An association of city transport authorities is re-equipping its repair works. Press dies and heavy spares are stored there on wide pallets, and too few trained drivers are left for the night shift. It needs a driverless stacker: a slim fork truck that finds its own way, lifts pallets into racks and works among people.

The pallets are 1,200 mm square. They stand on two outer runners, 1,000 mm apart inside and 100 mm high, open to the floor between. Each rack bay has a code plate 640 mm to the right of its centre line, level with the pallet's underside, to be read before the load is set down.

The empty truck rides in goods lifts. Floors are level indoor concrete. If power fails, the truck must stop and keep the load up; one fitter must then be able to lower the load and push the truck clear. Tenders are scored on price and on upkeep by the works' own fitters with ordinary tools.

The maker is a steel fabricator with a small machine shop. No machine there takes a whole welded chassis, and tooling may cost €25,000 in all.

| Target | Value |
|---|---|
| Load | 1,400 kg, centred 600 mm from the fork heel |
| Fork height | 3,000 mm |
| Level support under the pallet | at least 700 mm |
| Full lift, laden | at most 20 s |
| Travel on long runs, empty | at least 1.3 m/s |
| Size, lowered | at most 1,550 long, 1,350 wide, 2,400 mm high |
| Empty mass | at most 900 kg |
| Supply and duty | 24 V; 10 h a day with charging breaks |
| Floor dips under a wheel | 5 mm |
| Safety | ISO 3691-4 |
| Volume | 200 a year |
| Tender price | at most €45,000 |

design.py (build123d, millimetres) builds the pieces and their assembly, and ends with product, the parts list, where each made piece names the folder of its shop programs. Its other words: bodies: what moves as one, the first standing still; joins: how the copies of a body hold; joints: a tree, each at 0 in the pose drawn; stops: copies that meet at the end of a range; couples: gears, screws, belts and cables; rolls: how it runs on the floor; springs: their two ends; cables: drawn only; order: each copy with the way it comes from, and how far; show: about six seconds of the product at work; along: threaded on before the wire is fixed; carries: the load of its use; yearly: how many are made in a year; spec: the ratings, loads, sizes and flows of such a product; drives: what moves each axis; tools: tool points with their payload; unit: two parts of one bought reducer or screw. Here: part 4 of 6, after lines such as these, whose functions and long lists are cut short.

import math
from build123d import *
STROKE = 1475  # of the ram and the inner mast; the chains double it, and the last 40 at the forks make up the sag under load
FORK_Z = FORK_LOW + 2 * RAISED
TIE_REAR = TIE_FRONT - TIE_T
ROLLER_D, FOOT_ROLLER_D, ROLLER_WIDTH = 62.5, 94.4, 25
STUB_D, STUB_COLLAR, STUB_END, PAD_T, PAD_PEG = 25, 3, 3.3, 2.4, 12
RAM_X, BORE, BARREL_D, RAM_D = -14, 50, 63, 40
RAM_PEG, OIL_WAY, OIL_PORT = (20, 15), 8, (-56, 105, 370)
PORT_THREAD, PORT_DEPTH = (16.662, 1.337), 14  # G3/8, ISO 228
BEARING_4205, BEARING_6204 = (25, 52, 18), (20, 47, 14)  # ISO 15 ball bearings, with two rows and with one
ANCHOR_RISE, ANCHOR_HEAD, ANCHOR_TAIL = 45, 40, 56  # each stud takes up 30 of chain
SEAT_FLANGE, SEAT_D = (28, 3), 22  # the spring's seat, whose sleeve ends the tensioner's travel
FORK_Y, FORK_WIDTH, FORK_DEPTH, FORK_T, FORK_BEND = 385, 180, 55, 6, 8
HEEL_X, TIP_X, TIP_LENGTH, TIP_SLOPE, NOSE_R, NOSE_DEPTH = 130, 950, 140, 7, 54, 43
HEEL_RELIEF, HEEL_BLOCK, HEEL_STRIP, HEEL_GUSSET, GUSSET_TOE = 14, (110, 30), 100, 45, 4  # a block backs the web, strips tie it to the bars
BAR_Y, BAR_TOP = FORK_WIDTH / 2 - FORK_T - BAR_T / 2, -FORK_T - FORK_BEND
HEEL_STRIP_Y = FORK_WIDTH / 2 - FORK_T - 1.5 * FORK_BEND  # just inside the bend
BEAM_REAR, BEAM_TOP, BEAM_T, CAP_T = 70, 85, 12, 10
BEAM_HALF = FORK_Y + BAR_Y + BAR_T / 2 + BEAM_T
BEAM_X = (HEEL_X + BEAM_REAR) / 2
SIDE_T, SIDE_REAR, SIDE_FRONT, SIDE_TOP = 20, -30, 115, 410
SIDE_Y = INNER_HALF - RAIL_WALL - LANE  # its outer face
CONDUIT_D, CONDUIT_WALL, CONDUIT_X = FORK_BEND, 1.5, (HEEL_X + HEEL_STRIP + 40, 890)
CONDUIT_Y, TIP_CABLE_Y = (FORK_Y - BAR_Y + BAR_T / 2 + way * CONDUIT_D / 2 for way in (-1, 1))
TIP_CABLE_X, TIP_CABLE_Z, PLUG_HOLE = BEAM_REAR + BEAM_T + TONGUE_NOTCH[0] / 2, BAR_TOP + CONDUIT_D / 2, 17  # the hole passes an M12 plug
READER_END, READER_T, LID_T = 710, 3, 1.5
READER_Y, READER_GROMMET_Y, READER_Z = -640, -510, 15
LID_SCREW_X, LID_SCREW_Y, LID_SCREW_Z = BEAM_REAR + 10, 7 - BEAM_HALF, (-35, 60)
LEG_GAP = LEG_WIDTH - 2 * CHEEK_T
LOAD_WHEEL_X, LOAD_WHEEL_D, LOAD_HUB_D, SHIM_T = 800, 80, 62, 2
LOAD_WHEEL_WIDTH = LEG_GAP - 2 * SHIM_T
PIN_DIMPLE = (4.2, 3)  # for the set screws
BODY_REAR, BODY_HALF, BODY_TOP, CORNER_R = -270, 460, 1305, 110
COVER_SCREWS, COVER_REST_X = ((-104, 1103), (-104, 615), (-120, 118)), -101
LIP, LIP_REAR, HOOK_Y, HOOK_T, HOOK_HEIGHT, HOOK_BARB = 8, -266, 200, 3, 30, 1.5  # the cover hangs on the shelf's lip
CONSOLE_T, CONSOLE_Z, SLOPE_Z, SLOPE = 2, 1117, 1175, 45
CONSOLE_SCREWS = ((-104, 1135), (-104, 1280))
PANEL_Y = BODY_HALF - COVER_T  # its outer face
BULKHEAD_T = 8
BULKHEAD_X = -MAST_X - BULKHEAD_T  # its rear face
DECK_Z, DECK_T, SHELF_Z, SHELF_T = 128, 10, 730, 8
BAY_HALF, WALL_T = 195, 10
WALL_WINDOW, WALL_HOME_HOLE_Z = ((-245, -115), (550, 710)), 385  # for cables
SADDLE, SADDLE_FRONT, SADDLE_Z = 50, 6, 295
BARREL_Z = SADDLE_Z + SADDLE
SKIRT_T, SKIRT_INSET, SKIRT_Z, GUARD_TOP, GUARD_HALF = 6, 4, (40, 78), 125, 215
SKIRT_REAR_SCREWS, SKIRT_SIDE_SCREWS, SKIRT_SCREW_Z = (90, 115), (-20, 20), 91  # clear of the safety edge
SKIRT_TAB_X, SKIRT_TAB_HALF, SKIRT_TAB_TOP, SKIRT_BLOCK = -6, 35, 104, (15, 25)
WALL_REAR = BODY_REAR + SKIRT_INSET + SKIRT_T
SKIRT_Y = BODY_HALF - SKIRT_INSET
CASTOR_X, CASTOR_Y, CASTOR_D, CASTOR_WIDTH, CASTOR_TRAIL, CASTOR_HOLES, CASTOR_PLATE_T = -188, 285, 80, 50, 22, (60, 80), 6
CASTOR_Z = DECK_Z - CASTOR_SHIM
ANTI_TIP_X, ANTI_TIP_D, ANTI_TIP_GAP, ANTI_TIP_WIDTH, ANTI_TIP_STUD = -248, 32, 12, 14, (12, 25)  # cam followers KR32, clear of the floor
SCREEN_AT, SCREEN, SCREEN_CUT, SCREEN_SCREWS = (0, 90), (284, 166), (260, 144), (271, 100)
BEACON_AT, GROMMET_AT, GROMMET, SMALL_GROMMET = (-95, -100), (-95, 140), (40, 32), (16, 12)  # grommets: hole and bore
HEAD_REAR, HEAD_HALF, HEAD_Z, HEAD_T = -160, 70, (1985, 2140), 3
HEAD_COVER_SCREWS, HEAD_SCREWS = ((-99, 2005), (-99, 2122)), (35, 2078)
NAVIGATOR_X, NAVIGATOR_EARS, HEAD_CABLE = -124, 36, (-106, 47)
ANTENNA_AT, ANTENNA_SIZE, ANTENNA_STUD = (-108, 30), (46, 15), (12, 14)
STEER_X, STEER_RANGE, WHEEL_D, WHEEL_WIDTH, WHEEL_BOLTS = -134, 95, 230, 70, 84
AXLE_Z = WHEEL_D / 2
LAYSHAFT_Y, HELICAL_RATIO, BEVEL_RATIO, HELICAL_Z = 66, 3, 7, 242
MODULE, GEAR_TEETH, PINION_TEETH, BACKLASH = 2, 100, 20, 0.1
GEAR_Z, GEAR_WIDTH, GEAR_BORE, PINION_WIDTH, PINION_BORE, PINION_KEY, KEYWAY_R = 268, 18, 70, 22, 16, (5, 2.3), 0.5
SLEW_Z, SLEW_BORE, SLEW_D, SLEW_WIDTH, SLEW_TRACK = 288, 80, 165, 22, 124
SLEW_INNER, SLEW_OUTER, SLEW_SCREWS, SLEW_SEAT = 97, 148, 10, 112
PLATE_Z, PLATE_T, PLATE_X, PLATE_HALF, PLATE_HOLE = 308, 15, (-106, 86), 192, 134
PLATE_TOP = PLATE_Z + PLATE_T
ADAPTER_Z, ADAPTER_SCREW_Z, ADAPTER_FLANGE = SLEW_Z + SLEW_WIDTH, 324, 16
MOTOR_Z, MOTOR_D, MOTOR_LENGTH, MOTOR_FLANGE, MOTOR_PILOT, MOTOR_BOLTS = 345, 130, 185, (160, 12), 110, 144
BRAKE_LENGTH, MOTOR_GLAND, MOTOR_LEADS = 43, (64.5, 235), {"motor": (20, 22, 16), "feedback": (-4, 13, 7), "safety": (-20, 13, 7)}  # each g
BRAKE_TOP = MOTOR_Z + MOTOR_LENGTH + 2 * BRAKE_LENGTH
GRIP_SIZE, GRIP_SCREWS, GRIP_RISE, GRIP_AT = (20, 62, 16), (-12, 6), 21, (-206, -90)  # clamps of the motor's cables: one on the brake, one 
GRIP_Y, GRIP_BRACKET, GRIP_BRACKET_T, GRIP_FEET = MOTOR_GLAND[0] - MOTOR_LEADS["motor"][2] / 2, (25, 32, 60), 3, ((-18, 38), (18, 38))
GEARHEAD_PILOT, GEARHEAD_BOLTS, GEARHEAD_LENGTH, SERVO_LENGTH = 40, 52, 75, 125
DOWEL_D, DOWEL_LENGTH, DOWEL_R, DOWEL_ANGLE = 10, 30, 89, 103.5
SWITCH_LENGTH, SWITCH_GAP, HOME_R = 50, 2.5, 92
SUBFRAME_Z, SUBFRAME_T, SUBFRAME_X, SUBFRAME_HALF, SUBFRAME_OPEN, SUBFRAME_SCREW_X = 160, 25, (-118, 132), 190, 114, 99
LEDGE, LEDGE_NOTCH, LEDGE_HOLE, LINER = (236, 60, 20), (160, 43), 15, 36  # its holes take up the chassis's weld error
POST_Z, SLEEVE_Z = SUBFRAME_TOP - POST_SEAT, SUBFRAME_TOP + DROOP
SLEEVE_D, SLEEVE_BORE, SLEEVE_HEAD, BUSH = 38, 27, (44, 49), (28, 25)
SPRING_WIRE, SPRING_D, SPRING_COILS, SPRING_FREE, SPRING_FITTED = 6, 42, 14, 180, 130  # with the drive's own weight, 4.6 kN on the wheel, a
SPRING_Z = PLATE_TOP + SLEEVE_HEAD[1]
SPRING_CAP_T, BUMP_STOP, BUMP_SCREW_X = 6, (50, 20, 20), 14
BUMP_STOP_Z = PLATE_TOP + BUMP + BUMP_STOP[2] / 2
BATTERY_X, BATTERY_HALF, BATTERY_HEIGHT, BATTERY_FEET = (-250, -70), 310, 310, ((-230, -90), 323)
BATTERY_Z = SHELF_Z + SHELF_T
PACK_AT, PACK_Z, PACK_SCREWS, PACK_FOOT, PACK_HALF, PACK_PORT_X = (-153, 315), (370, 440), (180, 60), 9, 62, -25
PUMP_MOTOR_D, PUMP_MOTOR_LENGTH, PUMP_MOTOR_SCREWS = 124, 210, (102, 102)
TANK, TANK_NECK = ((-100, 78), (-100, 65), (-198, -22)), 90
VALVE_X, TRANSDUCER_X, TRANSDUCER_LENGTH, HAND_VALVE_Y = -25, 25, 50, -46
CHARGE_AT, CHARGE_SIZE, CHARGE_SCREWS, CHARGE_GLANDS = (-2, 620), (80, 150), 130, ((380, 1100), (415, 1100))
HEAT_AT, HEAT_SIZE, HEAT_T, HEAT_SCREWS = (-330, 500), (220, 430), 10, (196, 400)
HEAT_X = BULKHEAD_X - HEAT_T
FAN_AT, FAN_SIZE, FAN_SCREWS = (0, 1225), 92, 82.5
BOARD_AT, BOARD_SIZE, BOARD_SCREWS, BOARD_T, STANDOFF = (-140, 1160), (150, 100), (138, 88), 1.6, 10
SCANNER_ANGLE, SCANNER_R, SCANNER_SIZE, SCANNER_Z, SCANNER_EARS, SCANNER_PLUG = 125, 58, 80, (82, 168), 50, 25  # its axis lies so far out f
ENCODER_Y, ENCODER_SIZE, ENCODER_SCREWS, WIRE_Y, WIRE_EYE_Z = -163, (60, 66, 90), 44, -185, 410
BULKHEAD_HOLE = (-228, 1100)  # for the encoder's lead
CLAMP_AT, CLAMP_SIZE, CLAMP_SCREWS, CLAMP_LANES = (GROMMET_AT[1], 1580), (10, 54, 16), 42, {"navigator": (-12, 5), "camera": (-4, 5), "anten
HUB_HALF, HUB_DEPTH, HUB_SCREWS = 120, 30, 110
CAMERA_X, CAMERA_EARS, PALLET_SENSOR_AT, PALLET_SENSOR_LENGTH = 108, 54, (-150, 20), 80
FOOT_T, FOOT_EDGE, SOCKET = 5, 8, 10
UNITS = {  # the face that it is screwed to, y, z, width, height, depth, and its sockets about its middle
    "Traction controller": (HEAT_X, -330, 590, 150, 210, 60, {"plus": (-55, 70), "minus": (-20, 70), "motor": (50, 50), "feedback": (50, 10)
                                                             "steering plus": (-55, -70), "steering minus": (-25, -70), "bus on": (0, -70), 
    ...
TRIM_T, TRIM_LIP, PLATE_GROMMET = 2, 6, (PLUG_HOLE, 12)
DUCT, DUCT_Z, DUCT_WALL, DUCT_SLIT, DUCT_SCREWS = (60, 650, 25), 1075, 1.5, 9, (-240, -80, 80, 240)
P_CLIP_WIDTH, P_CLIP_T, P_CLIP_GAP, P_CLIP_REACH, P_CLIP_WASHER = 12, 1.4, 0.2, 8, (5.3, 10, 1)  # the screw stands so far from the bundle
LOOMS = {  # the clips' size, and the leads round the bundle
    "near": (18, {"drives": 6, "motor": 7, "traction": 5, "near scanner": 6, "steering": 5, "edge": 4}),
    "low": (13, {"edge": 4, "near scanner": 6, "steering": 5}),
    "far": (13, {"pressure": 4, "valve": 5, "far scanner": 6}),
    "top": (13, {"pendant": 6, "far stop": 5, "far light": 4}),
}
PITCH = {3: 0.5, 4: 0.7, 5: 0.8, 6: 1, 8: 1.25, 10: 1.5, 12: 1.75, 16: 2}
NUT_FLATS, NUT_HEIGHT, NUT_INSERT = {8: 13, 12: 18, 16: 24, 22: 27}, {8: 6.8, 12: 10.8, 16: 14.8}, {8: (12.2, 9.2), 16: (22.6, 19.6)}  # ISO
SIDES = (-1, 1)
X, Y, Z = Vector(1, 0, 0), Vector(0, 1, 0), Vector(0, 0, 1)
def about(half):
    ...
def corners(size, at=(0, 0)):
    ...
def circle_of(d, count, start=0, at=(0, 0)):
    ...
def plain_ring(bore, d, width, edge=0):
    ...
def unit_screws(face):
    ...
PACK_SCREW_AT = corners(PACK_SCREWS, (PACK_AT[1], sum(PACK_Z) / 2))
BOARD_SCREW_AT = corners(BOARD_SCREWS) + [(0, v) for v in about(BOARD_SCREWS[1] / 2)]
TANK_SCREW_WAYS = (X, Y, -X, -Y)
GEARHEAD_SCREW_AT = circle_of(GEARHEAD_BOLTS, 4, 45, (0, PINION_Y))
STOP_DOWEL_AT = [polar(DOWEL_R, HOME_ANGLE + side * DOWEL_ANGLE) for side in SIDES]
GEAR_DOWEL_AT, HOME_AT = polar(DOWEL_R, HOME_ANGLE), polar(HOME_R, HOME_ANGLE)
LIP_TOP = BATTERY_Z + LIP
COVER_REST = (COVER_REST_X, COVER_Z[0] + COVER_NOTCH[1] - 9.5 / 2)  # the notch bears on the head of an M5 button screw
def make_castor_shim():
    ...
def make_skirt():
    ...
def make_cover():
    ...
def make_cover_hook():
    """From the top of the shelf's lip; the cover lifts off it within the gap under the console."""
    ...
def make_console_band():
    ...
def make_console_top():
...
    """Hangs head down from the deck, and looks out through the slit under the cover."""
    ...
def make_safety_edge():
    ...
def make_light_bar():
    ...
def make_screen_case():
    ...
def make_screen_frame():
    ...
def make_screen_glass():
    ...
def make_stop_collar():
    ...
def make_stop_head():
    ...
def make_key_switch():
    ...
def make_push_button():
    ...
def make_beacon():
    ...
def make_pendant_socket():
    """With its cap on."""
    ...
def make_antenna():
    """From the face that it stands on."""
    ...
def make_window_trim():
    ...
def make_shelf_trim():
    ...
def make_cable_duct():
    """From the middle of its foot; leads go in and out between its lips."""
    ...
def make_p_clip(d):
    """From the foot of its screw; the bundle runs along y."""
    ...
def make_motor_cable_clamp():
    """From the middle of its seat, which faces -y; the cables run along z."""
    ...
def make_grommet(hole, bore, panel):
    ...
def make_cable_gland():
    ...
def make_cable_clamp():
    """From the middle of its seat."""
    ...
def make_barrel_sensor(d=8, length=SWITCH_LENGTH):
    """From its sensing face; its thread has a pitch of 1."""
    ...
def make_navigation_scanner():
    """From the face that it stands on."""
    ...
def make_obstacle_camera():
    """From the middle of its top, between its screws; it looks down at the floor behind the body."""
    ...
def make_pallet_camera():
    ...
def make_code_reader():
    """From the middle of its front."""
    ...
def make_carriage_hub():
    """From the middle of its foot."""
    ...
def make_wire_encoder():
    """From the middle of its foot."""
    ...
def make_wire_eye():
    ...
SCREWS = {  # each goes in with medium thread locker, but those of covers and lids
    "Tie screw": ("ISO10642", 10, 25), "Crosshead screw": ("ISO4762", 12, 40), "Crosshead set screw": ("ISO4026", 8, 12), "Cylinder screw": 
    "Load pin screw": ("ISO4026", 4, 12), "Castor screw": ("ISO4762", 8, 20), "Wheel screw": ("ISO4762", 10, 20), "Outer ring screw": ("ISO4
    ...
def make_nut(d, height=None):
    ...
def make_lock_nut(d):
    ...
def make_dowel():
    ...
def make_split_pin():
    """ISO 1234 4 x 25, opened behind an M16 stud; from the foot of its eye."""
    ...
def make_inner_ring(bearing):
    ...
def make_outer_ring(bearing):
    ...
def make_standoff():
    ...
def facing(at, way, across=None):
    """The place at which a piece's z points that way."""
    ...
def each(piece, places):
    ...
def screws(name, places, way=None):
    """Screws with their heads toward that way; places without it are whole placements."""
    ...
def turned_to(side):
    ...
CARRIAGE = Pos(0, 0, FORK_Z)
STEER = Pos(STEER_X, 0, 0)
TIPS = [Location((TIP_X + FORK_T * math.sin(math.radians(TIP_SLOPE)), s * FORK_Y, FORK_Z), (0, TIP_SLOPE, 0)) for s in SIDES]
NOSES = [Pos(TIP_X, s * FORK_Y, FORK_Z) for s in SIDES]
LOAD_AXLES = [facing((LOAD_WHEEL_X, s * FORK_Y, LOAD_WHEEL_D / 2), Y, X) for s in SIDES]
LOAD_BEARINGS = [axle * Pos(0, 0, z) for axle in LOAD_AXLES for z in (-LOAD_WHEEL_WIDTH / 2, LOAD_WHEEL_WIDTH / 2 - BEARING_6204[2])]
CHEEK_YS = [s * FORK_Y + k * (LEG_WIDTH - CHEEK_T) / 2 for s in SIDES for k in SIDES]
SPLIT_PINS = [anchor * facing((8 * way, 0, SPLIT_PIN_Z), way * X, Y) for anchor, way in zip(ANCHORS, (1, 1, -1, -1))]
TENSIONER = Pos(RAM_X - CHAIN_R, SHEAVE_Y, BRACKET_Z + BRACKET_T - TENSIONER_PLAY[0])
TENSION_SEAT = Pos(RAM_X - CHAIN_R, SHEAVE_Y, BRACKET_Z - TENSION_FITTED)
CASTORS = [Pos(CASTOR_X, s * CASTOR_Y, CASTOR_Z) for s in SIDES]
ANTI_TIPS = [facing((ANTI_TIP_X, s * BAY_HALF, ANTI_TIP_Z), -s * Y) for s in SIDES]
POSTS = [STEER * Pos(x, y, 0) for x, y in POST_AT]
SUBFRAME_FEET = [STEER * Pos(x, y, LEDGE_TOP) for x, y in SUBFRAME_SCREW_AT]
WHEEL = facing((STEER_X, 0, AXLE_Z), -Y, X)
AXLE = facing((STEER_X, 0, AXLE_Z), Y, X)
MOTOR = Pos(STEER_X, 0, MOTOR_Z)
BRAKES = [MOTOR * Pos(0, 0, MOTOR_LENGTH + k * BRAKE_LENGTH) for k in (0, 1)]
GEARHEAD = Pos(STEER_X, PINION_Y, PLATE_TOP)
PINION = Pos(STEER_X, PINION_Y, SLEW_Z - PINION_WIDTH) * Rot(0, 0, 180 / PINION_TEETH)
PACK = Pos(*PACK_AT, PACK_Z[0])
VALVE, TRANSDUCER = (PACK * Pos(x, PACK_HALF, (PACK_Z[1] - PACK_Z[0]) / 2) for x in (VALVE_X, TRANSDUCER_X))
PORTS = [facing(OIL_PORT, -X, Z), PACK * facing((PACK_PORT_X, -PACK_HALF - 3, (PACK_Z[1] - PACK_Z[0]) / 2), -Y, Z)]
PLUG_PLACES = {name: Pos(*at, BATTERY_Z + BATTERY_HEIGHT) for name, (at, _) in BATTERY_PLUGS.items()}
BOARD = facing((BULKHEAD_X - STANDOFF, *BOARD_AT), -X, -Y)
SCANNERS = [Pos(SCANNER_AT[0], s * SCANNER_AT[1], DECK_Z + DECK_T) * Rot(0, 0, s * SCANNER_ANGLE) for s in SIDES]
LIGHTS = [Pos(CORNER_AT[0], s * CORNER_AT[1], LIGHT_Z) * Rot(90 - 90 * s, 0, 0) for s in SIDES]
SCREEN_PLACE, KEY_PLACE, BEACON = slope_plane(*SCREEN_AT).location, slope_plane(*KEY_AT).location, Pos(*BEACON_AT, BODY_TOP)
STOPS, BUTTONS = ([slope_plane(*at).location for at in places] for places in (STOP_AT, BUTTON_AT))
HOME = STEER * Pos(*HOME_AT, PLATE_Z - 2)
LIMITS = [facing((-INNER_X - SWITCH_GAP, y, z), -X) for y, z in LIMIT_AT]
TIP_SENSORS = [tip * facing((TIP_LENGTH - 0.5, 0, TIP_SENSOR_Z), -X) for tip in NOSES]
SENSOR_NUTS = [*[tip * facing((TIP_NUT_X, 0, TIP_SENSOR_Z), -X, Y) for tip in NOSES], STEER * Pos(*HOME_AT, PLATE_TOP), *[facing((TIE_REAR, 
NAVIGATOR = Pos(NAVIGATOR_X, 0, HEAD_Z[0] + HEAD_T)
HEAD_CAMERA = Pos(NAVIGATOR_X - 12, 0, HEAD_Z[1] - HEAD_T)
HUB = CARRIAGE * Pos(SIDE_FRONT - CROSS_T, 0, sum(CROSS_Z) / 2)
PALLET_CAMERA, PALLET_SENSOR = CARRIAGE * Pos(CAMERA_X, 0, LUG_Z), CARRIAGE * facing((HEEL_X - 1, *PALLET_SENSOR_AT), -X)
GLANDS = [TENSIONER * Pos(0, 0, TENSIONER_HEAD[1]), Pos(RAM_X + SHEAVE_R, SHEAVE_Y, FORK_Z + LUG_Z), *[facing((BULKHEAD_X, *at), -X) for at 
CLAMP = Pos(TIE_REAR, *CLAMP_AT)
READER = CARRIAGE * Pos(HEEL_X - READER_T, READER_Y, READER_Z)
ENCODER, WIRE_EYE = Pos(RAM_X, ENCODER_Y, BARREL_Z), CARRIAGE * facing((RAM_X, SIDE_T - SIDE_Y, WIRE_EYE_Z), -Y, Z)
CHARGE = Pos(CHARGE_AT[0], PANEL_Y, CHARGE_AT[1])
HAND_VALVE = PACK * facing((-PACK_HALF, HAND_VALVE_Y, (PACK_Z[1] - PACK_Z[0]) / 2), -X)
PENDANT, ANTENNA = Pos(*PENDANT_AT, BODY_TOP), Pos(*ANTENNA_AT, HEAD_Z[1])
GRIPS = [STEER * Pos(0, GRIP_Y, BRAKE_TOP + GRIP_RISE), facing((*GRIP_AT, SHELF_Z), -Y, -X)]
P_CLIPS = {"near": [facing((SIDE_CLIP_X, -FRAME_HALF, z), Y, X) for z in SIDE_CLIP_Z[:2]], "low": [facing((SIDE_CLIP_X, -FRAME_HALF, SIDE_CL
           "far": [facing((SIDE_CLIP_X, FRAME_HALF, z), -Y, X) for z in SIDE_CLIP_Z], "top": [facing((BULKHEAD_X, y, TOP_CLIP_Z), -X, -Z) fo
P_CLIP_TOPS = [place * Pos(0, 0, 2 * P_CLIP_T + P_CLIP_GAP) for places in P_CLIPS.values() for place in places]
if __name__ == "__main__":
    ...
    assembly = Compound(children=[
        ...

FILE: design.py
        *each(make_split_pin(), SPLIT_PINS),  # Split pin

        TENSIONER * make_cable_tensioner(),  # Cable tensioner-1
        TENSION_SEAT * make_tension_spring(),  # Tensioner spring-1
        TENSION_SEAT * make_tensioner_seat(),  # Tensioner seat-1
        TENSION_SEAT * facing((0, 0, -SEAT_FLANGE[1]), -Z) * make_lock_nut(16),  # Tensioner nut-1
        *each(make_cable_gland(), GLANDS),  # Cable gland

        *each(make_carriage_side(), [CARRIAGE * Pos(0, s * (SIDE_Y - SIDE_T / 2), 0) for s in SIDES]),  # Carriage side
        CARRIAGE * Pos(BEAM_REAR, 0, 0) * make_beam_back(),  # Beam back-1
        CARRIAGE * Pos(HEEL_X - BEAM_T, 0, 0) * make_beam_front(),  # Beam front-1
        CARRIAGE * Pos(BEAM_X, 0, BEAM_TOP - CAP_T) * make_beam_cap(),  # Beam cap-1
        CARRIAGE * Pos(BEAM_X, 0, -FORK_DEPTH) * make_beam_sole(),  # Beam sole-1
        *each(make_beam_end(), [CARRIAGE * Pos(BEAM_X, s * (BEAM_HALF - BEAM_T / 2), -FORK_DEPTH) for s in SIDES]),  # Beam end
        CARRIAGE * Pos(0, 0, BEAM_TOP) * make_chain_lug(),  # Chain lug-1
        HUB * make_carriage_cross_plate(),  # Carriage cross plate-1
        *each(make_fork(), [CARRIAGE * Pos(HEEL_X, s * FORK_Y, 0) for s in SIDES]),  # Fork
        *each(make_fork_bar(), [CARRIAGE * Pos(0, s * FORK_Y + k * BAR_Y, 0) for s in SIDES for k in SIDES]),  # Fork bar
        *each(make_heel_block(), [CARRIAGE * Pos(BEAM_X, s * FORK_Y, 0) for s in SIDES]),  # Heel block
        *each(make_heel_strip(), [CARRIAGE * Pos(HEEL_X + HEEL_STRIP / 2, s * FORK_Y + k * HEEL_STRIP_Y, BAR_TOP) for s in SIDES for k in SIDES]),  # Heel strip
        *each(make_heel_gusset(), [CARRIAGE * Pos(HEEL_X, s * (FORK_Y - FORK_WIDTH / 2), -FORK_DEPTH) * Rot(0, 0, turn) for s, turn in zip(SIDES, (0, -90))]),  # Heel gusset
        *each(make_fork_conduit(), [CARRIAGE * facing((CONDUIT_X[0], s * CONDUIT_Y, TIP_CABLE_Z), X, s * Y) for s in SIDES]),  # Fork conduit
        *each(make_fork_tip(), TIPS),  # Fork tip
        *each(make_fork_nose(), NOSES),  # Fork nose
        *each(make_barrel_sensor(), TIP_SENSORS),  # Tip sensor
        HUB * make_carriage_hub(),  # Carriage hub-1
        *screws("Hub screw", [HUB * facing((-HUB_DEPTH, s * HUB_SCREWS, 0), -X) for s in SIDES]),  # Hub screw
        PALLET_CAMERA * make_pallet_camera(),  # Pallet camera-1
        *screws("Camera screw", [PALLET_CAMERA * Pos(0, s * CAMERA_EARS, FOOT_T) for s in SIDES]),  # Camera screw
        PALLET_SENSOR * make_barrel_sensor(12, PALLET_SENSOR_LENGTH),  # Pallet sensor-1
        CARRIAGE * facing((BEAM_REAR, *PALLET_SENSOR_AT), -X) * make_nut(12, 6),  # Pallet sensor nut-1
        CARRIAGE * Pos(HEEL_X, -BEAM_HALF, READER_Z) * make_reader_box(),  # Reader box-1
        READER * make_code_reader(),  # Code reader-1
        *screws("Reader screw", [READER * facing((READER_T, 0, s * 30), X) for s in SIDES]),  # Reader screw
        CARRIAGE * Pos(BEAM_REAR - LID_T, -READER_END, 0) * make_reader_lid(),  # Reader lid-1
        *screws("Reader lid screw", [(LID_SCREW_X, -READER_END, FORK_Z + z) for z in LID_SCREW_Z], -Y),  # Reader lid screw
        *screws("Reader lid rear screw", [(BEAM_REAR - LID_T, LID_SCREW_Y, FORK_Z + z) for z in LID_SCREW_Z], -X),  # Reader lid rear screw

        *each(make_load_hub(), LOAD_AXLES),  # Load hub
        *each(make_load_tyre(), LOAD_AXLES),  # Load tyre
        *each(make_inner_ring(BEARING_6204), LOAD_BEARINGS),  # Load bearing inner ring
        *each(make_outer_ring(BEARING_6204), LOAD_BEARINGS),  # Load bearing outer ring
        *each(make_load_spacer(), [axle * Pos(0, 0, BEARING_6204[2] - LOAD_WHEEL_WIDTH / 2) for axle in LOAD_AXLES]),  # Load spacer
        *each(plain_ring(BEARING_6204[0] + 0.1, 28, SHIM_T), [axle * Pos(0, 0, z) for axle in LOAD_AXLES for z in (-LEG_GAP / 2, LOAD_WHEEL_WIDTH / 2)]),  # Shim
        *each(make_load_pin(), LOAD_AXLES),  # Load pin
        *screws("Load pin screw", [(LOAD_WHEEL_X, y, (LOAD_WHEEL_D - BEARING_6204[0]) / 2 + PIN_DIMPLE[1] - SCREWS["Load pin screw"][2]) for y in CHEEK_YS], -Z),  # Load pin screw
        *each(make_castor_shim(), CASTORS),  # Castor shim
        *each(make_castor_plate(), CASTORS),  # Castor plate
        *each(make_castor_fork(), CASTORS),  # Castor fork
        *each(make_castor_wheel(), [castor * facing((-CASTOR_TRAIL, 0, CASTOR_D / 2 - CASTOR_Z), Y) for castor in CASTORS]),  # Castor wheel
        *screws("Castor screw", [castor * facing((x, y, -CASTOR_PLATE_T), -Z) for castor in CASTORS for x, y in corners(CASTOR_HOLES)]),  # Castor screw
        *each(make_anti_tip_stud(), ANTI_TIPS),  # Anti-tip stud
        *each(make_anti_tip_roller(), [stud * Pos(0, 0, 0.65) for stud in ANTI_TIPS]),  # Anti-tip roller
        *each(plain_ring(13, 24, 2.5), [stud * Pos(0, 0, -WALL_T - 2.5) for stud in ANTI_TIPS]),  # Anti-tip washer
        *each(make_nut(12), [stud * facing((0, 0, -WALL_T - 2.5), -Z) for stud in ANTI_TIPS]),  # Anti-tip nut

        STEER * Pos(0, 0, PLATE_Z) * make_drive_plate(),  # Drive plate-1
        *each(make_guide_sleeve(), [post * Pos(0, 0, SLEEVE_Z) for post in POSTS]),  # Guide sleeve
        *each(make_guide_bush(), [post * Pos(0, 0, z) for z in (SLEEVE_Z + 1, SPRING_Z - BUSH[1] - 1) for post in POSTS]),  # Guide bush
        STEER * Pos(0, 0, SUBFRAME_Z) * make_subframe(),  # Subframe-1
        *each(make_subframe_shim(), [foot * turned_to(s) for foot, s in zip(SUBFRAME_FEET, SIDES * 2)]),  # Subframe shim
        *each(plain_ring(13, 24, 2.5), [foot * facing((0, 0, -LEDGE[2]), -Z) for foot in SUBFRAME_FEET]),  # Subframe washer
        *screws("Subframe screw", [foot * facing((0, 0, -LEDGE[2] - 2.5), -Z) for foot in SUBFRAME_FEET]),  # Subframe screw
        *each(make_guide_post(), [post * Pos(0, 0, POST_Z) for post in POSTS]),  # Guide post
        *each(make_suspension_spring(), [post * Pos(0, 0, SPRING_Z) for post in POSTS]),  # Suspension spring
        *each(make_spring_cap(), [post * Pos(0, 0, SPRING_Z + SPRING_FITTED) for post in POSTS]),  # Spring cap
        *each(make_lock_nut(16), [post * facing((0, 0, SUBFRAME_Z), -Z) for post in POSTS]),  # Post nut
        *each(make_nut(16), [post * Pos(0, 0, SPRING_Z + SPRING_FITTED + SPRING_CAP_T + k * NUT_HEIGHT[16]) for k in (0, 1) for post in POSTS]),  # Preload nut
        *each(make_bump_stop(), [Pos(STEER_X, s * BAY_HALF, BUMP_STOP_Z) * turned_to(s) for s in SIDES]),  # Bump stop
        *screws("Bump stop screw", [facing((STEER_X + k * BUMP_SCREW_X, s * (BAY_HALF + WALL_T), BUMP_STOP_Z), s * Y) for s in SIDES for k in SIDES]),  # Bump stop screw
        STEER * Pos(0, 0, SLEW_Z) * make_slewing_outer_ring(),  # Slewing outer ring-1
        STEER * Pos(0, 0, SLEW_Z) * make_slewing_inner_ring(),  # Slewing inner ring-1
        *screws("Outer ring screw", [(STEER_X + x, y, SLEW_Z + 5.4) for x, y in circle_of(SLEW_OUTER, SLEW_SCREWS, 18)], -Z),  # Outer ring screw
        *screws("Inner ring screw", [(STEER_X + x, y, ADAPTER_SCREW_Z) for x, y in circle_of(SLEW_INNER, SLEW_SCREWS)], Z),  # Inner ring screw
        STEER * Pos(0, 0, GEAR_Z) * make_steering_gear(),  # Steering gear-1
        *each(make_dowel(), [*[STEER * Pos(x, y, PLATE_TOP - DOWEL_LENGTH) for x, y in STOP_DOWEL_AT], STEER * Pos(*GEAR_DOWEL_AT, PLATE_Z - DOWEL_LENGTH - 4)]),  # Stop dowel
        HOME * make_barrel_sensor(),  # Home switch-1
        GEARHEAD * make_steering_gearhead(),  # Steering gearhead-1
        GEARHEAD * Pos(0, 0, GEARHEAD_LENGTH) * make_steering_servo(),  # Steering servo-1
        GEARHEAD * Rot(0, 0, 180 / PINION_TEETH) * make_steering_shaft(),  # Steering shaft-1
        *screws("Gearhead screw", [(STEER_X + x, y, PLATE_Z) for x, y in GEARHEAD_SCREW_AT], -Z),  # Gearhead screw
        PINION * make_steering_pinion(),  # Steering pinion-1
        PINION * Pos(0, 0, -2) * plain_ring(6.4, 24, 2),  # Pinion washer-1
        *screws("Pinion screw", [PINION * facing((0, 0, -2), -Z)]),  # Pinion screw
        STEER * Pos(0, 0, AXLE_Z) * make_gearbox_housing(),  # Gearbox housing-1
        STEER * Pos(0, 0, HELICAL_Z) * make_gearbox_input(),  # Gearbox input-1
        *screws("Input screw", [(STEER_X, 0, MOTOR_Z - 50)], -Z),  # Input screw
        STEER * Pos(0, LAYSHAFT_Y, HELICAL_Z) * make_gearbox_layshaft(),  # Gearbox layshaft-1
        AXLE * make_gearbox_axle(),  # Gearbox axle-1
        *each(make_axle_bearing(), [AXLE * Pos(0, 0, z) for z in (24, 75)]),  # Axle bearing
        AXLE * Pos(0, 0, 14) * make_axle_seal(),  # Axle seal-1
        WHEEL * make_drive_wheel(),  # Drive wheel-1
        WHEEL * make_drive_tyre(),  # Drive tyre-1
        *screws("Wheel screw", [WHEEL * Pos(x, y, 10) for x, y in circle_of(WHEEL_BOLTS, 5)]),  # Wheel screw
        STEER * Pos(0, 0, ADAPTER_Z) * make_motor_adapter(),  # Motor adapter-1
        MOTOR * make_traction_motor(),  # Traction motor-1
        MOTOR * Pos(0, 0, 35) * make_traction_stator(),  # Traction stator-1
        MOTOR * make_traction_rotor(),  # Traction rotor-1
        *each(make_motor_bearing(), [MOTOR * Pos(0, 0, z) for z in (6, MOTOR_LENGTH - 20)]),  # Motor bearing
        BRAKES[0] * make_brake_body(),  # Brake-1
        BRAKES[0] * make_brake_lever(),  # Brake lever-1
        *each(make_brake_disc(), [brake * Pos(0, 0, 7.1) for brake in BRAKES]),  # Brake disc
        BRAKES[1] * Pos(0, 0, BRAKE_LENGTH) * make_motor_encoder(),  # Motor encoder-1
        *screws("Motor screw", [MOTOR * Pos(x, y, MOTOR_FLANGE[1]) for x, y in circle_of(MOTOR_BOLTS, 4, 45)]),  # Motor screw
        STEER * Pos(0, GRIP_Y, BRAKE_TOP) * make_cable_bracket(),  # Cable bracket-1
        *screws("Cable bracket screw", [STEER * Pos(x, y, BRAKE_TOP + GRIP_BRACKET_T) for x, y in GRIP_FEET]),  # Cable bracket screw
        *each(make_motor_cable_clamp(), GRIPS),  # Motor cable clamp
        *screws("Motor clamp screw", [grip * facing((x, GRIP_SIZE[0], 0), Y) for grip in GRIPS for x in GRIP_SCREWS]),  # Motor clamp screw

        PACK * make_valve_block(),  # Valve block-1
        PACK * Pos(0, 0, PACK_Z[1] - PACK_Z[0]) * make_pump_motor(),  # Pump motor-1
        PACK * make_oil_tank(),  # Oil tank-1
        *screws("Pump motor screw", [PACK * Pos(x, y, PACK_Z[1] - PACK_Z[0] + 8) for x, y in corners(PUMP_MOTOR_SCREWS)]),  # Pump motor screw
        *screws("Tank screw", [PACK * facing(way * (TANK_NECK / 2 + 5) - Z * 10, way) for way in TANK_SCREW_WAYS]),  # Tank screw
        VALVE * make_lowering_valve(),  # Lowering valve-1
        HAND_VALVE * make_hand_valve(),  # Hand valve-1
        TRANSDUCER * make_pressure_sensor(),  # Pressure sensor-1
        *each(make_hose_end(), PORTS),  # Hose end
        *each(make_banjo_bolt(), PORTS),  # Banjo bolt
        *screws("Pack screw", [(BULKHEAD_X - PACK_FOOT, y, z) for y, z in PACK_SCREW_AT], -X),  # Pack screw
        Pos(0, 0, BATTERY_Z) * make_battery(),  # Battery-1
        PLUG_PLACES["main"] * make_battery_plug("main"),  # Battery plug-1
        PLUG_PLACES["charge"] * make_battery_plug("charge"),  # Charge plug-1
        *screws("Battery screw", [(x, s * BATTERY_FEET[1], BATTERY_Z + 4) for x in BATTERY_FEET[0] for s in SIDES], Z),  # Battery screw
        Pos(HEAT_X, *HEAT_AT) * make_heat_plate(),  # Heat plate-1
        *screws("Heat plate screw", [(HEAT_X, y, z) for y, z in corners(HEAT_SCREWS, HEAT_AT)], -X),  # Heat plate screw
        Pos(UNITS["Traction controller"][:3]) * make_unit("Traction controller"),  # Traction controller-1
        Pos(UNITS["Steering fuse"][:3]) * make_unit("Steering fuse"),  # Steering fuse-1
        Pos(UNITS["Steering drive"][:3]) * make_unit("Steering drive"),  # Steering drive-1
        Pos(UNITS["Pump controller"][:3]) * make_unit("Pump controller"),  # Pump controller-1
        Pos(UNITS["Main fuse"][:3]) * make_unit("Main fuse"),  # Main fuse-1
        Pos(UNITS["Main contactor"][:3]) * make_unit("Main contactor"),  # Main contactor-1
        Pos(UNITS["Converter"][:3]) * make_unit("Converter"),  # Converter-1
        Pos(UNITS["Safety controller"][:3]) * make_unit("Safety controller"),  # Safety controller-1
        Pos(UNITS["Computer"][:3]) * make_unit("Computer"),  # Computer-1
        Pos(UNITS["Sounder"][:3]) * make_unit("Sounder"),  # Sounder-1
        Pos(UNITS["Supply buffer"][:3]) * make_unit("Supply buffer"),  # Supply buffer-1
        *screws("Controller screw", [(HEAT_X - FOOT_T, y, z) for y, z in unit_screws(HEAT_X)], -X),  # Controller screw
        *screws("Unit screw", [(BULKHEAD_X - FOOT_T, y, z) for y, z in unit_screws(BULKHEAD_X)], -X),  # Unit screw
        facing((BULKHEAD_X, *FAN_AT), -X, Y) * make_fan(),  # Fan-1
        *screws("Fan screw", [(BULKHEAD_X - 25, y, z) for y, z in corners((FAN_SCREWS, FAN_SCREWS), FAN_AT)], -X),  # Fan screw
        *each(make_standoff(), [BOARD * Pos(x, y, -STANDOFF) for x, y in BOARD_SCREW_AT]),  # Standoff
        BOARD * make_io_board(),  # IO board-1
        *screws("Board screw", [BOARD * Pos(x, y, BOARD_T) for x, y in BOARD_SCREW_AT]),  # Board screw
        *each(make_safety_scanner(), SCANNERS),  # Safety scanner
        *screws("Scanner screw", [scanner * Pos(0, s * SCANNER_EARS, FOOT_T) for scanner in SCANNERS for s in SIDES]),  # Scanner screw
        CHARGE * make_charging_plate(),  # Charging plate-1
        *each(make_charging_contact(), [CHARGE * facing((0, 11, s * 28), Y, X) for s in SIDES]),  # Charging contact
        *screws("Charging screw", [CHARGE * facing((0, 11, s * CHARGE_SCREWS / 2), Y) for s in SIDES]),  # Charging screw
        ENCODER * make_wire_encoder(),  # Wire encoder-1
        *screws("Encoder screw", [ENCODER * facing((0, s * ENCODER_SCREWS / 2, -SADDLE), -Z) for s in SIDES]),  # Encoder screw
        WIRE_EYE * make_wire_eye(),  # Wire eye-1
        *each(make_barrel_sensor(), LIMITS),  # Limit switch
        *each(make_nut(8, 4), SENSOR_NUTS),  # Sensor nut
        CLAMP * make_cable_clamp(),  # Cable clamp-1
        *screws("Clamp screw", [CLAMP * facing((-CLAMP_SIZE[0], s * CLAMP_SCREWS / 2, 0), -X) for s in SIDES]),  # Clamp screw
        Pos(BULKHEAD_X, 0, DUCT_Z) * make_cable_duct(),  # Cable duct-1
        *screws("Duct screw", [(BULKHEAD_X - DUCT_WALL, y, DUCT_Z) for y in DUCT_SCREWS], -X),  # Duct screw
        *each(make_p_clip(LOOMS["near"][0]), P_CLIPS["near"]),  # Large clip
        *each(make_p_clip(LOOMS["far"][0]), P_CLIPS["low"] + P_CLIPS["far"] + P_CLIPS["top"]),  # Small clip
        *each(plain_ring(*P_CLIP_WASHER), P_CLIP_TOPS),  # Clip washer
        *screws("Clip screw", [top * Pos(0, 0, P_CLIP_WASHER[2]) for top in P_CLIP_TOPS]),  # Clip screw
        *each(make_window_trim(), [Pos(0, s * (BAY_HALF + WALL_T / 2), 0) for s in SIDES]),  # Window trim
        *each(make_shelf_trim(), [Pos(0, 0, SHELF_Z + SHELF_T / 2) * Rot(90 - 90 * s, 0, 0) for s in SIDES]),  # Shelf trim
        facing((STEER_X - HOME_R, -BAY_HALF, WALL_HOME_HOLE_Z), Y) * make_grommet(*PLATE_GROMMET, WALL_T),  # Wall grommet-1
        facing((BULKHEAD_X, *BULKHEAD_HOLE), -X) * make_grommet(*PLATE_GROMMET, BULKHEAD_T),  # Bulkhead grommet-1

        Pos(TIE_REAR, 0, sum(HEAD_Z) / 2) * make_head_bracket(),  # Head bracket-1
        *screws("Head screw", [(TIE_REAR - HEAD_T, s * HEAD_SCREWS[0], HEAD_SCREWS[1]) for s in SIDES], -X),  # Head screw
        NAVIGATOR * make_navigation_scanner(),  # Navigation scanner-1
        HEAD_CAMERA * make_obstacle_camera(),  # Obstacle camera-1
        *screws("Head sensor screw", [facing((NAVIGATOR_X - 12, s * NAVIGATOR_EARS, z), k * Z) for k, z in zip(SIDES, HEAD_Z) for s in SIDES]),  # Head sensor screw
        ANTENNA * make_antenna(),  # Antenna-1
        ANTENNA * facing((0, 0, -HEAD_T), -Z, Y) * Rot(0, 0, 30) * make_nut(12, 6),  # Antenna nut-1
        Pos(HEAD_REAR, 0, sum(HEAD_Z) / 2) * make_head_cover(),  # Head cover-1
        *screws("Head cover screw", [facing((x, s * HEAD_HALF, z), s * Y) for s in SIDES for x, z in HEAD_COVER_SCREWS]),  # Head cover screw

        Pos() * make_skirt(),  # Skirt-1
        *screws("Skirt screw", [facing((WALL_REAR - SKIRT_T, s * (BAY_HALF + WALL_T / 2), z), -X) for s in SIDES for z in SKIRT_REAR_SCREWS]),  # Skirt screw
        *screws("Skirt screw", [facing((SKIRT_TAB_X + x, s * SKIRT_Y, SKIRT_SCREW_Z), s * Y) for s in SIDES for x in SKIRT_SIDE_SCREWS]),  # Skirt screw
        Pos() * make_safety_edge(),  # Safety edge-1
        Pos() * make_console_band(),  # Console band-1
        Pos() * make_console_top(),  # Console top-1
        *screws("Console screw", [facing((x, s * BODY_HALF, z), s * Y) for s in SIDES for x, z in CONSOLE_SCREWS]),  # Console screw
        *each(make_light_bar(), LIGHTS),  # Light bar
        SCREEN_PLACE * make_screen_case(),  # Screen case-1
        SCREEN_PLACE * Pos(0, 0, 8) * make_screen_frame(),  # Screen frame-1

        SCREEN_PLACE * Pos(0, 0, 8) * make_screen_glass(),  # Screen glass-1
        *screws("Screen screw", [SCREEN_PLACE * facing((x, y, -CONSOLE_T), -Z) for x, y in corners(SCREEN_SCREWS[::-1])]),  # Screen screw
        *each(make_stop_collar(), STOPS),  # Stop button body
        *each(make_stop_head(), STOPS),  # Stop button head
        KEY_PLACE * make_key_switch(),  # Key switch-1
        *each(make_push_button(), BUTTONS),  # Push button
        BEACON * make_beacon(),  # Beacon-1
        PENDANT * make_pendant_socket(),  # Pendant socket-1
        *each(make_nut(22, 6), [place * Pos(0, 0, -CONSOLE_T - 6) for place in (*STOPS, KEY_PLACE, *BUTTONS, BEACON, PENDANT)]),  # Panel nut
        Pos(*GROMMET_AT, BODY_TOP) * make_grommet(*GROMMET, CONSOLE_T),  # Grommet-1
        *each(make_grommet(*SMALL_GROMMET, HEAD_T), [Pos(*HEAD_CABLE, HEAD_Z[0] + HEAD_T), CARRIAGE * Pos(BEAM_X, READER_GROMMET_Y, BEAM_TOP)]),  # Small grommet
        Pos() * make_cover(),  # Cover-1
        *each(make_cover_hook(), [Pos(0, s * HOOK_Y, LIP_TOP) for s in SIDES]),  # Cover hook
        *screws("Cover screw", [facing((x, s * BODY_HALF, z), s * Y) for s in SIDES for x, z in COVER_SCREWS]),  # Cover screw
        *screws("Cover rest", [facing((COVER_REST[0], s * PANEL_Y, COVER_REST[1]), s * Y) for s in SIDES]),  # Cover rest
    ])


# ---------------------------------------------------------------- pieces

S355, S235, DC01, C45, SHAFT = "structural steel S355", "mild steel S235", "steel DC01", "steel C45", "hardened shaft steel"
BLACK, CASE, GREY = "#121214 paint", "black plastic", "#8a8f94 paint"
MADE = {
    (S355, BLACK): (
        "Bulkhead", "Outer rail", "Rail doubler", "Tie spacer", "Middle tie", "Head tie", "Anchor bracket", "Bay wall", "Ledge", "Saddle", "Deck", "Battery shelf", "Shelf lip",
        "Leg", "Leg post", "Wheel cheek", "Leg web", "Skirt block", "Roller stub", "Carriage stub", "Inner rail", "Rail strip", "Foot tie", "Top tie", "Top tie end",
        "Carriage side", "Beam back", "Beam front", "Beam cap", "Beam sole", "Beam end", "Chain lug", "Carriage cross plate", "Fork", "Fork bar", "Drive plate", "Guide sleeve", "Crosshead",
        "Heel block", "Heel strip", "Heel gusset", "Subframe", "Cylinder cradle"),
    (S235, BLACK): ("Near side panel", "Far side panel", "Bay front", "Wheel guard", "Fork tip", "Fork nose", "Reader box", "Skirt", "Console top"),
    (DC01, BLACK): ("Console band", "Head bracket", "Head cover", "Reader lid"),
    (DC01, "#f8641c paint"): ("Cover", "Cover hook"),
    (S235, "zinc steel"): ("U-bolt", "Bump stop", "Spring cap", "Pulley spacer", "Load spacer", "Cable tensioner", "Tensioner seat"),
    (DC01, "zinc steel"): ("Cradle shim", "Subframe shim", "Castor shim", "Cable bracket"),
    (C45, "blackened steel"): ("Chain pulley", "Motor adapter"),
    (SHAFT, "steel"): ("Guide post",),
    ("alloy steel 42CrMo4", "steel"): ("Pulley pin", "Load pin", "Steering gear", "Steering pinion"),
    ("spring steel", "steel"): ("Suspension spring", "Tensioner spring"),
    ("acetal (POM)", CASE): ("Thrust pad", "Cable sheave"),
    ("aluminium 5052-H32", "aluminium"): ("Heat plate",),
    ("FR4", "green plastic"): ("IO board",),
}


def bought(name, material, finish, grams, *threads, **more):
    return {"bought": name, "material": material, "finish": finish, "grams": grams, **({"threads": sum(threads, [])} if threads else {}), **more}


def threads(d, places, way, depth, male=False, pitch=None):
    return [{"male": male, "d": d, "pitch": pitch or PITCH[d], "from": list(Vector(at)), "to": list(Vector(at) + way * depth)} for at in places]


GEARBOX = f"helical bevel wheel gearbox {HELICAL_RATIO * BEVEL_RATIO}:1, 300 N m, in oil"
TRACTION = "traction motor 24 V 1.5 kW 5.5 N m 2600 rpm with two-stage spring brake 2 x 6 N m, lockable hand release and safety encoder"
SERVO = "steering servo 24 V 400 W 1.27 N m with absolute encoder and planetary gearhead 50:1, output on taper rollers for 4.5 kN radial"
SLEWING = f"bolted crossed roller bearing {SLEW_BORE} x {SLEW_D} x {SLEW_WIDTH}, sealed, static 50.9 kN"
CYLINDER = f"single-acting hydraulic cylinder {BORE}/{RAM_D} x {STROKE}, 200 bar, with hose-burst valve"
CASTOR, DISPLAY = f"heavy-duty swivel castor, top plate 100 x 85, {CASTOR_D} x {CASTOR_WIDTH} polyurethane, 400 kg", "touch screen 10 inch 24 V 10 W"
STOP_BUTTON, CHARGER = "emergency stop button 22 mm, two NC contacts, 24 V 6 A", "charging connector unit 30 V 100 A, two contacts"
MAST_ROLLER, FOOT_ROLLER = (f"sealed mast roller bearing {STUB_D} x {d} x {ROLLER_WIDTH}" for d in (ROLLER_D, FOOT_ROLLER_D))
DRIVE_WHEEL = f"polyurethane drive wheel {WHEEL_D} x {WHEEL_WIDTH}, 1200 kg"
LOAD_WHEEL = f"pallet roller {LOAD_WHEEL_D} x {LOAD_WHEEL_WIDTH}, Vulkollan cast on a steel hub, seats for 6204, 800 kg at 6 km/h"
PULLEY_BEARING = "sealed double-row ball bearing 4205-2RS, 25 x 52 x 18, static 14.6 kN"
ANTI_TIP = f"sealed cam follower KR{ANTI_TIP_D}, stud M12 x 1.5, static 9 kN"
BATTERY = "LiFePO4 battery pack 25.6 V 180 Ah, 250 A, with BMS protection, thermistors, a key-switched contactor, a switched and fused 65 A charge input, and touch-proof plugs"
CONTROL_THREAD = threads(22, [(0, 0, 0)], -Z, 14, True, 1.5)
SENSOR_THREAD = threads(8, [(0, 0, 0)], Z, SWITCH_LENGTH - 6, True, 1)
HEAD_SENSOR_EARS = about(NAVIGATOR_EARS)
BRIGHT_SCREWS = ("Head cover screw", "Cover screw", "Cover rest", "Reader lid screw", "Load pin screw", "Crosshead set screw")
BOUGHT = {
    **{name: {"bought": f"{kind} M{d}x{length}", "finish": "zinc steel" if kind == "ISO4762" or name in BRIGHT_SCREWS else "blackened steel"} for name, (kind, d, length) in SCREWS.items()},
    "Anchor nut": {"bought": "ISO4032 M16", "finish": "blackened steel"},
    "Preload nut": {"bought": "ISO4032 M16"},
    **{f"Load bearing {ring} ring": {"bought": "BEARING 6204"} for ring in ("inner", "outer")},
    "Pulley bearing inner ring": bought(PULLEY_BEARING, "bearing steel", "steel", 50),
    "Pulley bearing outer ring": bought(PULLEY_BEARING, "bearing steel", "steel", 115),
    **{name: {"bought": "ISO7040 M16"} for name in ("Post nut", "Anchor lock nut", "Tensioner nut")},
    "Anti-tip nut": {"bought": "ISO4032 M12x1.5"},
    **{name: {"bought": "ISO7089 M12"} for name in ("Anti-tip washer", "Subframe washer")},
    "Clip washer": {"bought": "ISO7089 M5"},
    "Split pin": bought("opened split pin ISO1234 4 x 25, in 16 mm pin, zinc-plated steel", "mild steel", "zinc steel", 3, set=True),
    "U-bolt nut": {"bought": "ISO7040 M8"},
    "Sensor nut": {"bought": "ISO4035 M8x1"},
    **{name: {"bought": "ISO4035 M12x1"} for name in ("Pallet sensor nut", "Antenna nut")},
    "Cable gland": {"bought": "GLAND M16"},
    "Stop dowel": bought(f"hardened dowel pin {DOWEL_D} m6 x {DOWEL_LENGTH}, steel, ISO 8734", "hardened steel, 60 HRC", "steel", 18.5),
    "Pad shim": bought("shim ring DIN 988 12 x 18 x 1", "steel", "steel", 1),
    "Circlip": bought("shaft circlip DIN 471 25 x 1.2, groove 23.9 x 1.3", "spring steel", "blackened steel", 2, flexible=True),
    "Shim": bought("shim ring DIN 988 20 x 28 x 2", "steel", "steel", 5),
    "Pinion washer": bought("wide washer 6.4 x 24 x 2", "steel", "zinc steel", 7),
    "Guide bush": bought("wrapped composite bush 25 x 28 x 25", "bronze", "bronze", 23),
    "Standoff": bought("hexagon standoff M3 x 10, male-female", "brass", "brass", 2, threads(3, [(0, 0, 0)], -Z, 6, True), threads(3, [(0, 0, STANDOFF)], -Z, 6)),
    "Roller": bought(MAST_ROLLER, "bearing steel", "steel", 390),
    "Roller inner ring": bought(MAST_ROLLER, "bearing steel", "steel", 100),
    "Foot roller": bought(FOOT_ROLLER, "bearing steel", "steel", 1160),
    "Foot roller inner ring": bought(FOOT_ROLLER, "bearing steel", "steel", 100),
    "Cylinder barrel": bought(CYLINDER, "steel", BLACK, 15680, threads(10, [(0, 0, 0)], Z, 24),
                              threads(PORT_THREAD[0], [Vector(OIL_PORT) - (RAM_X, 0, BARREL_Z)], X, PORT_DEPTH, pitch=PORT_THREAD[1])),
    "Ram": bought(CYLINDER, "steel", "chrome", 15800),
    "Hose end": bought("banjo hose end G3/8, crimped on DN10 hose, 330 bar", "steel", "zinc steel", 120),
    "Banjo bolt": bought("banjo bolt G3/8 with two bonded seals, 330 bar", "steel", "zinc steel", 60, threads(PORT_THREAD[0], [(0, 0, 0)], -Z, PORT_DEPTH - 2, True, PORT_THREAD[1])),
    "Chain anchor": bought("leaf chain anchor M16 for BL444, 44 kN", "steel", "blackened steel", 275, threads(16, [(0, 0, ANCHOR_RISE)], -Z, ANCHOR_RISE + ANCHOR_TAIL, True)),
    "Fork conduit": bought(f"slit cable conduit {CONDUIT_D} x {CONDUIT_D - 2 * CONDUIT_WALL:g}", "PA6", CASE, 12),
    "Load hub": bought(LOAD_WHEEL, "steel", "blackened steel", 1250),
    "Load tyre": bought(LOAD_WHEEL, "polyurethane", "#c9c6bd plastic", 250),
    "Anti-tip stud": bought(ANTI_TIP, "bearing steel", "steel", 55, threads(12, [(0, 0, -ANTI_TIP_STUD[1])], Z, 13, True, 1.5)),
    "Anti-tip roller": bought(ANTI_TIP, "bearing steel", "steel", 60),
    "Castor plate": bought(CASTOR, "steel", "zinc steel", 750),
    "Castor fork": bought(CASTOR, "steel", "zinc steel", 750),
    "Castor wheel": bought(CASTOR, "polyurethane", "#c9c6bd plastic", 900),
    "Drive wheel": bought(DRIVE_WHEEL, "cast iron", GREY, 4000),
    "Drive tyre": bought(DRIVE_WHEEL, "polyurethane", "#b4552d plastic", 1400),
    "Gearbox housing": bought(GEARBOX, "cast iron", GREY, 7500, threads(5, [(x, y, GEAR_Z - AXLE_Z) for x, y in circle_of(SLEW_INNER, SLEW_SCREWS)], -Z, 11)),
    "Gearbox input": bought(GEARBOX, "steel", "steel", 650),
    "Gearbox layshaft": bought(GEARBOX, "steel", "steel", 1050),
    "Gearbox axle": bought(GEARBOX, "steel", "steel", 2100, threads(10, circle_of(WHEEL_BOLTS, 5), Z, 12)),
    "Axle bearing": bought(GEARBOX, "bearing steel", "steel", 220),
    "Axle seal": bought(GEARBOX, "rubber NBR", "black rubber", 25),
    "Traction motor": bought(TRACTION, "aluminium", "aluminium", 3200),
    "Traction stator": bought(TRACTION, "steel", "copper", 6200),
    "Traction rotor": bought(TRACTION, "steel", "steel", 3600, threads(6, [(0, 0, -40)], Z, 16)),
    "Motor bearing": bought(TRACTION, "bearing steel", "steel", 105),
    "Brake": bought(TRACTION, "steel", "zinc steel", 3600, threads(4, [(x, y, 2 * BRAKE_LENGTH) for x, y in GRIP_FEET], -Z, 10)),
    "Brake lever": bought(TRACTION, "steel", "zinc steel", 250),
    "Brake disc": bought(TRACTION, "steel", "dark grey paint", 200),
    "Motor encoder": bought(TRACTION, "aluminium", CASE, 150),
    "Slewing outer ring": bought(SLEWING, "bearing steel", "steel", 1479),
    "Slewing inner ring": bought(SLEWING, "bearing steel", "steel", 1121),
    "Steering gearhead": bought(SERVO, "steel", "aluminium", 1300, threads(5, circle_of(GEARHEAD_BOLTS, 4, 45), Z, 12)),
    "Steering servo": bought(SERVO, "aluminium", BLACK, 1400),
    "Steering shaft": bought(SERVO, "steel", "steel", 180, threads(6, [(0, 0, SLEW_Z - PLATE_TOP - PINION_WIDTH + 0.5)], Z, 16.5)),
    "Valve block": bought("power pack manifold with 3.7 cm3 gear pump, check valve and 190 bar relief valve", "aluminium", "aluminium", 5500,
                          threads(6, [(x, y, PACK_Z[1] - PACK_Z[0]) for x, y in corners(PUMP_MOTOR_SCREWS)], -Z, 14),
                          threads(20, [(VALVE_X, PACK_HALF, (PACK_Z[1] - PACK_Z[0]) / 2)], -Y, 24, pitch=1.5),
                          threads(14, [(TRANSDUCER_X, PACK_HALF, (PACK_Z[1] - PACK_Z[0]) / 2)], -Y, 14, pitch=1.5),
                          threads(14, [(-PACK_HALF, HAND_VALVE_Y, (PACK_Z[1] - PACK_Z[0]) / 2)], X, 18, pitch=1.5),
                          threads(PORT_THREAD[0], [(PACK_PORT_X, -PACK_HALF - 3, (PACK_Z[1] - PACK_Z[0]) / 2)], Y, PORT_DEPTH, pitch=PORT_THREAD[1]),
                          *[threads(5, [way * TANK_NECK / 2 - Z * 10], -way, 10) for way in TANK_SCREW_WAYS]),
    "Pump motor": bought("DC pump motor 24 V 3.5 kW 3000 rpm", "steel", BLACK, 13500),
    "Oil tank": bought("power pack oil tank 4 l, filled", "HDPE", "#e6e2d3 plastic", 3800),
    "Lowering valve": bought("proportional lowering valve cartridge M20 x 1.5, 24 V 20 W", "steel", CASE, 500, threads(20, [(0, 0, 0)], -Y, 20, True, 1.5)),
    "Hand valve": bought("emergency lowering valve cartridge M14 x 1.5, 250 bar, hand knob, 2 l/min", "steel", "zinc steel", 90, threads(14, [(0, 0, 0)], -Z, 15, True, 1.5)),
    "Pressure sensor": bought("two-channel pressure transducer M14 x 1.5, 250 bar, 24 V 1 W", "stainless steel", "steel", 120, threads(14, [(0, 0, 0)], -Y, 12, True, 1.5)),
    "Battery": bought(BATTERY, "steel", "#2a4a7a paint", 58000),
    "Battery plug": bought(BATTERY, "PA6", CASE, 450),
    "Charge plug": bought(BATTERY, "PA6", CASE, 180),
    "Traction controller": bought("AC traction motor controller 24 V 200 A with safe torque off", "aluminium", CASE, 2200),
    "Steering fuse": bought("fuse holder 48 V with 50 A fuse", "PA6", CASE, 90),
    "Steering drive": bought("servo drive 24 V 50 A with safe torque off and safe position output", "aluminium", CASE, 700),
    "Pump controller": bought("DC pump motor controller 24 V 250 A with enable input", "aluminium", CASE, 1300),
    "Main fuse": bought("fuse box 48 V, 250 A main fuse, 10 A control fuse and minus bar", "PA6", CASE, 450),
    "Main contactor": bought("main contactor 400 A with mirror contact, precharge resistor and 24 V 12 W coil", "PA6", CASE, 900),
    "Converter": bought("isolated DC converter 18-36 V to 24 V 200 W", "aluminium", "aluminium", 600),
    "Supply buffer": bought("supercapacitor buffer module 24 V 10 A, 300 J usable, with charge limiter and ready contact", "aluminium", "aluminium", 350),
    "Safety controller": bought("two-channel safety controller, PL d, with speed monitor and brake outputs, 24 V 8 W", "PC", "#e8c21a plastic", 450),
    "Computer": bought("fanless navigation computer 24 V 35 W with CAN, Ethernet switch and Wi-Fi for an outside antenna", "aluminium", GREY, 1600),
    "Antenna": bought("Wi-Fi puck antenna 2.4 and 5 GHz, M12 x 1 stud, with 5 mm coaxial lead", "ASA", CASE, 60, threads(12, [(0, 0, 0)], -Z, ANTENNA_STUD[1], True, 1)),
    "Sounder": bought("warning sounder 24 V 2 W", "ABS", CASE, 80),
    "Fan": bought("fan 92 x 25, 24 V 3 W", "PBT", CASE, 100),
    "Safety scanner": bought("safety laser scanner 80 x 80 x 86, PL d, 24 V 6 W", "aluminium", CASE, 600),
    "Navigation scanner": bought("navigation laser scanner 24 V 5 W", "aluminium", CASE, 250, threads(4, [(-12, y, 0) for y in HEAD_SENSOR_EARS], Z, 8)),
    "Obstacle camera": bought("depth camera 24 V 4 W", "aluminium", CASE, 220, threads(4, [(0, y, 0) for y in HEAD_SENSOR_EARS], -Z, 8)),
    "Pallet camera": bought("depth camera 24 V 4 W with foot", "aluminium", CASE, 220),
    "Pallet sensor": bought("photoelectric sensor M12 x 1, 24 V 0.5 W", "stainless steel", "steel", 40, threads(12, [(0, 0, 0)], Z, PALLET_SENSOR_LENGTH - 6, True, 1)),
    "Code reader": bought("code reader 24 V 3 W", "aluminium", CASE, 230, threads(4, [(0, 0, z) for z in about(30)], -X, 8)),
    "Carriage hub": bought("safety sensor hub 24 V 2 W, six M12 ports", "PA6", CASE, 480),
    "Tip sensor": bought("photoelectric sensor M8 x 1, 24 V 0.5 W", "stainless steel", "steel", 15, SENSOR_THREAD),
    "Home switch": bought("inductive proximity sensor M8 x 1, 4 mm range, 24 V 0.3 W", "stainless steel", "steel", 15, SENSOR_THREAD),
    "Limit switch": bought("inductive proximity sensor M8 x 1, 4 mm range, 24 V 0.3 W", "stainless steel", "steel", 15, SENSOR_THREAD),
    "Wire encoder": bought("two-channel draw-wire encoder 3 m, 24 V 1 W", "aluminium", CASE, 700, threads(5, [(0, y, 0) for y in about(ENCODER_SCREWS / 2)], Z, 12)),
    "Wire eye": bought("long-necked eye M6 for a draw wire", "steel", "zinc steel", 20, threads(6, [(0, 0, 0)], Z, 13, True)),
    "Charging plate": bought(CHARGER, "PA6", CASE, 200),
    "Charging contact": bought(CHARGER, "copper", "copper", 48),
    "Safety edge": bought("self-adhesive safety edge 32 x 24, 24 V 10 mA", "rubber EPDM", "#2a2c2e rubber", 900),
    "Light bar": bought("LED light bar 24 V 2 W, green", "PC", "#19f08c plastic", 30),
    "Screen case": bought(DISPLAY, "aluminium", "aluminium", 1100, threads(3, corners(SCREEN_SCREWS[::-1]), Z, 7)),
    "Screen frame": bought(DISPLAY, "glass", "#26282c plastic", 40),
    "Screen glass": bought(DISPLAY, "glass", "#aab4c4 plastic", 70),
    "Stop button body": bought(STOP_BUTTON, "PA6", "#e8c21a plastic", 45, CONTROL_THREAD),
    "Stop button head": bought(STOP_BUTTON, "PA6", "#c8201e plastic", 15),
    "Key switch": bought("key switch 22 mm, off, hand and automatic, 5 NO, 24 V 10 A", "zinc", "chrome", 70, CONTROL_THREAD),
    "Push button": bought("push button 22 mm, 24 V 3 A", "stainless steel", "steel", 35, CONTROL_THREAD),
    "Beacon": bought("LED beacon 22 mm, 24 V 1 W, red", "PC", "#c8201e plastic", 30, CONTROL_THREAD),
    "Pendant socket": bought("panel socket 22 mm with cap, 12 poles, 24 V 2 A, for a hand control with enabling switch", "PA6", CASE, 35, CONTROL_THREAD),
    "Panel nut": bought("panel nut M22 x 1.5", "brass", "nickel", 12, threads(22, [(0, 0, 0)], Z, 6, pitch=1.5)),
    "Grommet": bought("rubber grommet for a 40 mm hole, 40 x 32, 2 mm panel", "rubber", "black rubber", 6, flexible=True),
    "Small grommet": bought("rubber grommet for a 16 mm hole, 16 x 12, 3 mm panel", "rubber", "black rubber", 1, flexible=True),
    "Wall grommet": bought("rubber grommet for a 17 mm hole, 17 x 12, 10 mm panel", "rubber", "black rubber", 2, flexible=True),
    "Bulkhead grommet": bought("rubber grommet for a 17 mm hole, 17 x 12, 8 mm panel", "rubber", "black rubber", 2, flexible=True),
    "Window trim": bought("self-adhesive rubber edge channel for 10 mm plate", "rubber EPDM", "black rubber", 35),
